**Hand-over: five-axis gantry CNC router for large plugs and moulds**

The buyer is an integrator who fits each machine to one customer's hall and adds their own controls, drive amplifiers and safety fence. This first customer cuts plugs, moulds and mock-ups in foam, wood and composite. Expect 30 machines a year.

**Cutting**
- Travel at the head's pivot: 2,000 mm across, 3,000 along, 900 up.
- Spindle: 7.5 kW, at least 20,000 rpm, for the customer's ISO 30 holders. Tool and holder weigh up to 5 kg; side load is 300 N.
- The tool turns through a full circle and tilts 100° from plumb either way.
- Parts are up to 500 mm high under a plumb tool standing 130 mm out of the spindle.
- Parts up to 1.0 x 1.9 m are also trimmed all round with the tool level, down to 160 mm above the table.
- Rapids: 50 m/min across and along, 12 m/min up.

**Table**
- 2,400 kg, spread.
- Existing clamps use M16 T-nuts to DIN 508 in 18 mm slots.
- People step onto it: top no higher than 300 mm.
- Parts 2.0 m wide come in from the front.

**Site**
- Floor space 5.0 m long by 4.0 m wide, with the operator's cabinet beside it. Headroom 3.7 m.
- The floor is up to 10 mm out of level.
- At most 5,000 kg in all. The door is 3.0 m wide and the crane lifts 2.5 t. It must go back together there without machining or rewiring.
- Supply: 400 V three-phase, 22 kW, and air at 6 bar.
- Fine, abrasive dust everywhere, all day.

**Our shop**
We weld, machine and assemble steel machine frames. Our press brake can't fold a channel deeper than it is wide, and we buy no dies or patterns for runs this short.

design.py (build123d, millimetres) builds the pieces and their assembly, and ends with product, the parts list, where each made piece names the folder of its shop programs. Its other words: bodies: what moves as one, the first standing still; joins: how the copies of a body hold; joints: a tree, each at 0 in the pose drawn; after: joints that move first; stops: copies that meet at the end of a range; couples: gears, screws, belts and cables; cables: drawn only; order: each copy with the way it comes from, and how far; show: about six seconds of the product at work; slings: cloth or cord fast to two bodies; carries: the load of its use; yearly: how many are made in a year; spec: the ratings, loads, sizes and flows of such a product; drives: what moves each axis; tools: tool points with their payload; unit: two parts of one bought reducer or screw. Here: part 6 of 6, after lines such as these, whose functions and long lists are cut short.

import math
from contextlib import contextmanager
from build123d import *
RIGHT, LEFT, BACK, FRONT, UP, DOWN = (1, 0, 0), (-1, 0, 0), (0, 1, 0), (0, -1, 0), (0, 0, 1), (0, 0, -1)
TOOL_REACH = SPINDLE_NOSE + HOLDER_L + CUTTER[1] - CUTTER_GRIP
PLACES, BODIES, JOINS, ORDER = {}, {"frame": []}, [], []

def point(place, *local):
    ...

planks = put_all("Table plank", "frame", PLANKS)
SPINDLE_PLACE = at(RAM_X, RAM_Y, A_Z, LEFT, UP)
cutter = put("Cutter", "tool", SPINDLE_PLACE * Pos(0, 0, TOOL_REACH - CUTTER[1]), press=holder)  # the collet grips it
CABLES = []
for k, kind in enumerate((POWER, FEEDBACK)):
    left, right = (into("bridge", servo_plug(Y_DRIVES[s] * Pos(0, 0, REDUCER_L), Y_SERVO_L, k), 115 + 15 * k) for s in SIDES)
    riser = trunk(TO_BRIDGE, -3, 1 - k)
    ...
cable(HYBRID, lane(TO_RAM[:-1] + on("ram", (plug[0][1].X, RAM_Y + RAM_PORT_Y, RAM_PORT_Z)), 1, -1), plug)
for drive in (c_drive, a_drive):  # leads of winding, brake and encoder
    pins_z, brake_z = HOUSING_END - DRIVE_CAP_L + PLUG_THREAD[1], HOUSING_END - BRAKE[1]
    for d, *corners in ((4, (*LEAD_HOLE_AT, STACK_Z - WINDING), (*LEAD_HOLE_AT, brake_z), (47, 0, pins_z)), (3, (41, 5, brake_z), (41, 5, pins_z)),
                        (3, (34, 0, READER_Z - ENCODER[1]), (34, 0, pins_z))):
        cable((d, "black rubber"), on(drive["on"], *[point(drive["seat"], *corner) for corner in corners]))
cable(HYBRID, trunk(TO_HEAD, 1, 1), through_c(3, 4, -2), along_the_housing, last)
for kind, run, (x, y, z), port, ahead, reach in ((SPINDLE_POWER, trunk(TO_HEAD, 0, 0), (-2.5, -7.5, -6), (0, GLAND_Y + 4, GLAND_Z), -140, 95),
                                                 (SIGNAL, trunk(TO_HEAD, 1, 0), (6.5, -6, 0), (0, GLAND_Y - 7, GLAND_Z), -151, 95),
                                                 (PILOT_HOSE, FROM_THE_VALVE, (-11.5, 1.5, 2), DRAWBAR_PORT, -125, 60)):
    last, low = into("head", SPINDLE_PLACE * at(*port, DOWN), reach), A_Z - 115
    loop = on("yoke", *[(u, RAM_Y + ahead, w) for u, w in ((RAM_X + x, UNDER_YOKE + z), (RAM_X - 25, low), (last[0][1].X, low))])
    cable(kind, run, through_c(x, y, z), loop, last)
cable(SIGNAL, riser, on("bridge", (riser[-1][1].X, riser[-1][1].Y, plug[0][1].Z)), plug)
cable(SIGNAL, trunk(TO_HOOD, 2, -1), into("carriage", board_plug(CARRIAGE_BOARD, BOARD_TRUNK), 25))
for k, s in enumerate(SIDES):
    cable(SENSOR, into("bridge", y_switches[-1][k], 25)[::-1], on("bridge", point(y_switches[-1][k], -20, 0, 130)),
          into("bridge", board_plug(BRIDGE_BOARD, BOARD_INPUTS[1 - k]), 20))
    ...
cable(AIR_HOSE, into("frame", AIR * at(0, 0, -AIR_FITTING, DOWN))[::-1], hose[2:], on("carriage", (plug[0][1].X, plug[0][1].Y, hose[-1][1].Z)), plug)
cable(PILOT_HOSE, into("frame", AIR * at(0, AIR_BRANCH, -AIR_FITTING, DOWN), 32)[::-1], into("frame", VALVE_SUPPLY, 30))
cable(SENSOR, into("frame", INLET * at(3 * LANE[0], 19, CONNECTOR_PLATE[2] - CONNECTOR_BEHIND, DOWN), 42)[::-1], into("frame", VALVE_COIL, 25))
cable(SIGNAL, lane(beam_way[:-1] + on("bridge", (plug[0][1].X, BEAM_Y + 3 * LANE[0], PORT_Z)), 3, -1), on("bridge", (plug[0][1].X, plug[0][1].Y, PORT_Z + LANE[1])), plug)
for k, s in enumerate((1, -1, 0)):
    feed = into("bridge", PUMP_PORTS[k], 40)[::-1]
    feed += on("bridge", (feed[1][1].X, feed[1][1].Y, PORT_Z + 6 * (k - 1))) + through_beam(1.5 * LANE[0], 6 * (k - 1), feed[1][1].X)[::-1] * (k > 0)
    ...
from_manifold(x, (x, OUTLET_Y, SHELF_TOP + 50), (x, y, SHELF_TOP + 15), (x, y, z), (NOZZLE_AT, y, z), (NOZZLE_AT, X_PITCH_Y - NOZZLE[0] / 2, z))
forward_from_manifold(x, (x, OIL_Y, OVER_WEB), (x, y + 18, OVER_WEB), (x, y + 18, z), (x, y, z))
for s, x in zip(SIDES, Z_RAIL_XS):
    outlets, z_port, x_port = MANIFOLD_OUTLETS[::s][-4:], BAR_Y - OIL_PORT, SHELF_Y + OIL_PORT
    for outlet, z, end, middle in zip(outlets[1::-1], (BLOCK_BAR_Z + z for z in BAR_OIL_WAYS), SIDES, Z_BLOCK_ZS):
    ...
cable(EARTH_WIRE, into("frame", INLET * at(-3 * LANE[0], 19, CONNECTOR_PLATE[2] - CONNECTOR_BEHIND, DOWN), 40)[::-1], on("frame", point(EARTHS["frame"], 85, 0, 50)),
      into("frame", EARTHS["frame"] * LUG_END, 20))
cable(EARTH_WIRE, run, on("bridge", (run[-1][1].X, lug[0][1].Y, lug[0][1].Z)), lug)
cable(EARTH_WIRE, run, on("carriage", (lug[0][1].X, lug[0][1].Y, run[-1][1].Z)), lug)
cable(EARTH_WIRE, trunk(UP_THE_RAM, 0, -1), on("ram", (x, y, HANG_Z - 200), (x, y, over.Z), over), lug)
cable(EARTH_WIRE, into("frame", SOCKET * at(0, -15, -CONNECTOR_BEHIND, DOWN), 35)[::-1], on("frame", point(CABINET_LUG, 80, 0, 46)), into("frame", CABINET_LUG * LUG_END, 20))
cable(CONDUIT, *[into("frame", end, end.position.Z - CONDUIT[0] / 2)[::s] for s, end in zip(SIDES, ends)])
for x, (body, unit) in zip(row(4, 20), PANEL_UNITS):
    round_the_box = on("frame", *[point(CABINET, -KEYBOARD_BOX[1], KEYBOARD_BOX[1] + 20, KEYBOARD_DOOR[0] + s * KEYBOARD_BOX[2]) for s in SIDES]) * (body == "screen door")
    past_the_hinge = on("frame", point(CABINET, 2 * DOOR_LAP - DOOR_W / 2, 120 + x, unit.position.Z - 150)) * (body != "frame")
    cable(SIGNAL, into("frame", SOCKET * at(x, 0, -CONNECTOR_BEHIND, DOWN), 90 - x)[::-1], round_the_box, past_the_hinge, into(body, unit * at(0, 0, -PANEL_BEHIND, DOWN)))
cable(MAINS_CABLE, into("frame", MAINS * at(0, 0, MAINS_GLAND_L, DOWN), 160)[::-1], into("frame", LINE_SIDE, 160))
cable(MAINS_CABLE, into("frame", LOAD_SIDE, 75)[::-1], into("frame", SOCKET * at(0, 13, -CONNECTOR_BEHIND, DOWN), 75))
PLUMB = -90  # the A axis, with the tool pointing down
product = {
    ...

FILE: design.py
    # The controller is left out. Its rails, all through the cabinet's socket, the conduit and the connector on the left wall:
    #   400 V 3~ 32 A mains with earth, 5 x 6 mm2 through the gland to the main switch; then breakers and two contactors: four servo drives and the spindle's inverter
    #   48 V 60 A supply, behind the same contactors: the drives of C and A
    #   24 V 10 A supply, buffered for 5 s: brakes, sensor boards (1 A fuse each), oil pump, release valve, fans, screen, safety relay; 5 V 0.3 A from each drive: its encoder
    #   air at 6 bar, from the air unit: to the balance cylinder, and through the release valve to the spindle's drawbar
    # Y left, Y right and Z servo: a drive of 8.4 A, peak 20 A, each; 4 x 1.5 mm2 shielded, and an encoder cable each
    # X servo: drive of 5.4 A, peak 14 A; 4 x 1.5 mm2 shielded, and an encoder cable
    # Z brake, 24 V 0.8 A: the brake output of its drive, by a pair in the power cable
    # C and A motor: a drive of 20 A, peak 30 A, each; one hybrid cable each with 3 x 2.5 mm2, the brake's pair (0.6 A) and the encoder's pairs.
    #   A 3.6 V cell in each drive keeps its encoder counting turns without mains, so the axes need no homing and C keeps to its range;
    #   zero is set once, with a dial gauge on a test bar
    # Spindle: inverter of 11 kW 25 A; 4 x 2.5 mm2 shielded; its fan (24 V output), thermal switches and tool sensors (inputs) by the signal cable
    # Four Y limit switches: the board on the bridge. Two X switches and the two Z switches on the cylinder: the board on the carriage.
    #   Each board has a trunk of 6 x 0.5 mm2 to four inputs of the controller
    # Oil pump, 24 V 1.3 A: a timed output; its float switch: an input that bars a new cycle; 5 x 0.75 mm2
    # Release valve, 24 V 0.13 A: an output that works only with the spindle at rest; 2 x 0.5 mm2. Screen and filter fan: the 24 V rail. Start button: an input
    # Stop button: two NC contacts to the safety relay, in series with terminals for the site's fence or light curtain. The stop is of category 1 (IEC 60204-1):
    #   the relay's instant contacts make all drives brake at peak current into their braking resistors (Y: 670 J, 0.1 s, 50 mm; X: 280 J, 0.15 s, 73 mm;
    #   spindle: 4 s); its delayed contacts then close the brakes and take the torque off the axes (0.5 s), and drop both contactors (5 s).
    #   A limit switch starts the same ramp. If the mains or a drive fails, that drive's NC relay shorts its motor through resistors
    # Earth: 6 mm2 each from the connector to a lug on frame, bridge, carriage and ram, and from the socket to a stud in the cabinet;
    #   each 400 V motor has its earth core as well, and the doors carry only 24 V
    "cables": CABLES,
    "order": ORDER,
    "show": [
        {"move": {"z": 500, "a": PLUMB}, "seconds": 2},
        {"move": {"y": -700, "x": -600, "z": 400, "a": PLUMB - 35, "spindle": 1440}, "seconds": 1},
        {"move": {"x": 140, "z": 620, "a": PLUMB, "spindle": 2880}, "seconds": 1},
        {"move": {"x": 880, "z": 400, "a": PLUMB + 35, "spindle": 4320}, "seconds": 1},
        {"move": {"y": 700, "x": 300, "c": 90, "spindle": 6480}, "seconds": 1.5},
        {"move": {"y": 0, "x": 0, "z": 300, "c": 0, "a": 0, "spindle": 7200}, "seconds": 1},
        {"move": {"z": 0}, "seconds": 1.2},
    ],
    "carries": [{"on": planks, "newtons": 24000}],
    "spec": {"grams": 4400000, "volts": 400, "watts": 22000,
             "loads": [{"on": cutter, "newtons": 300, "way": list(BACK), "at": point(SPINDLE_PLACE, 0, 0, TOOL_REACH - 20)}]},
}
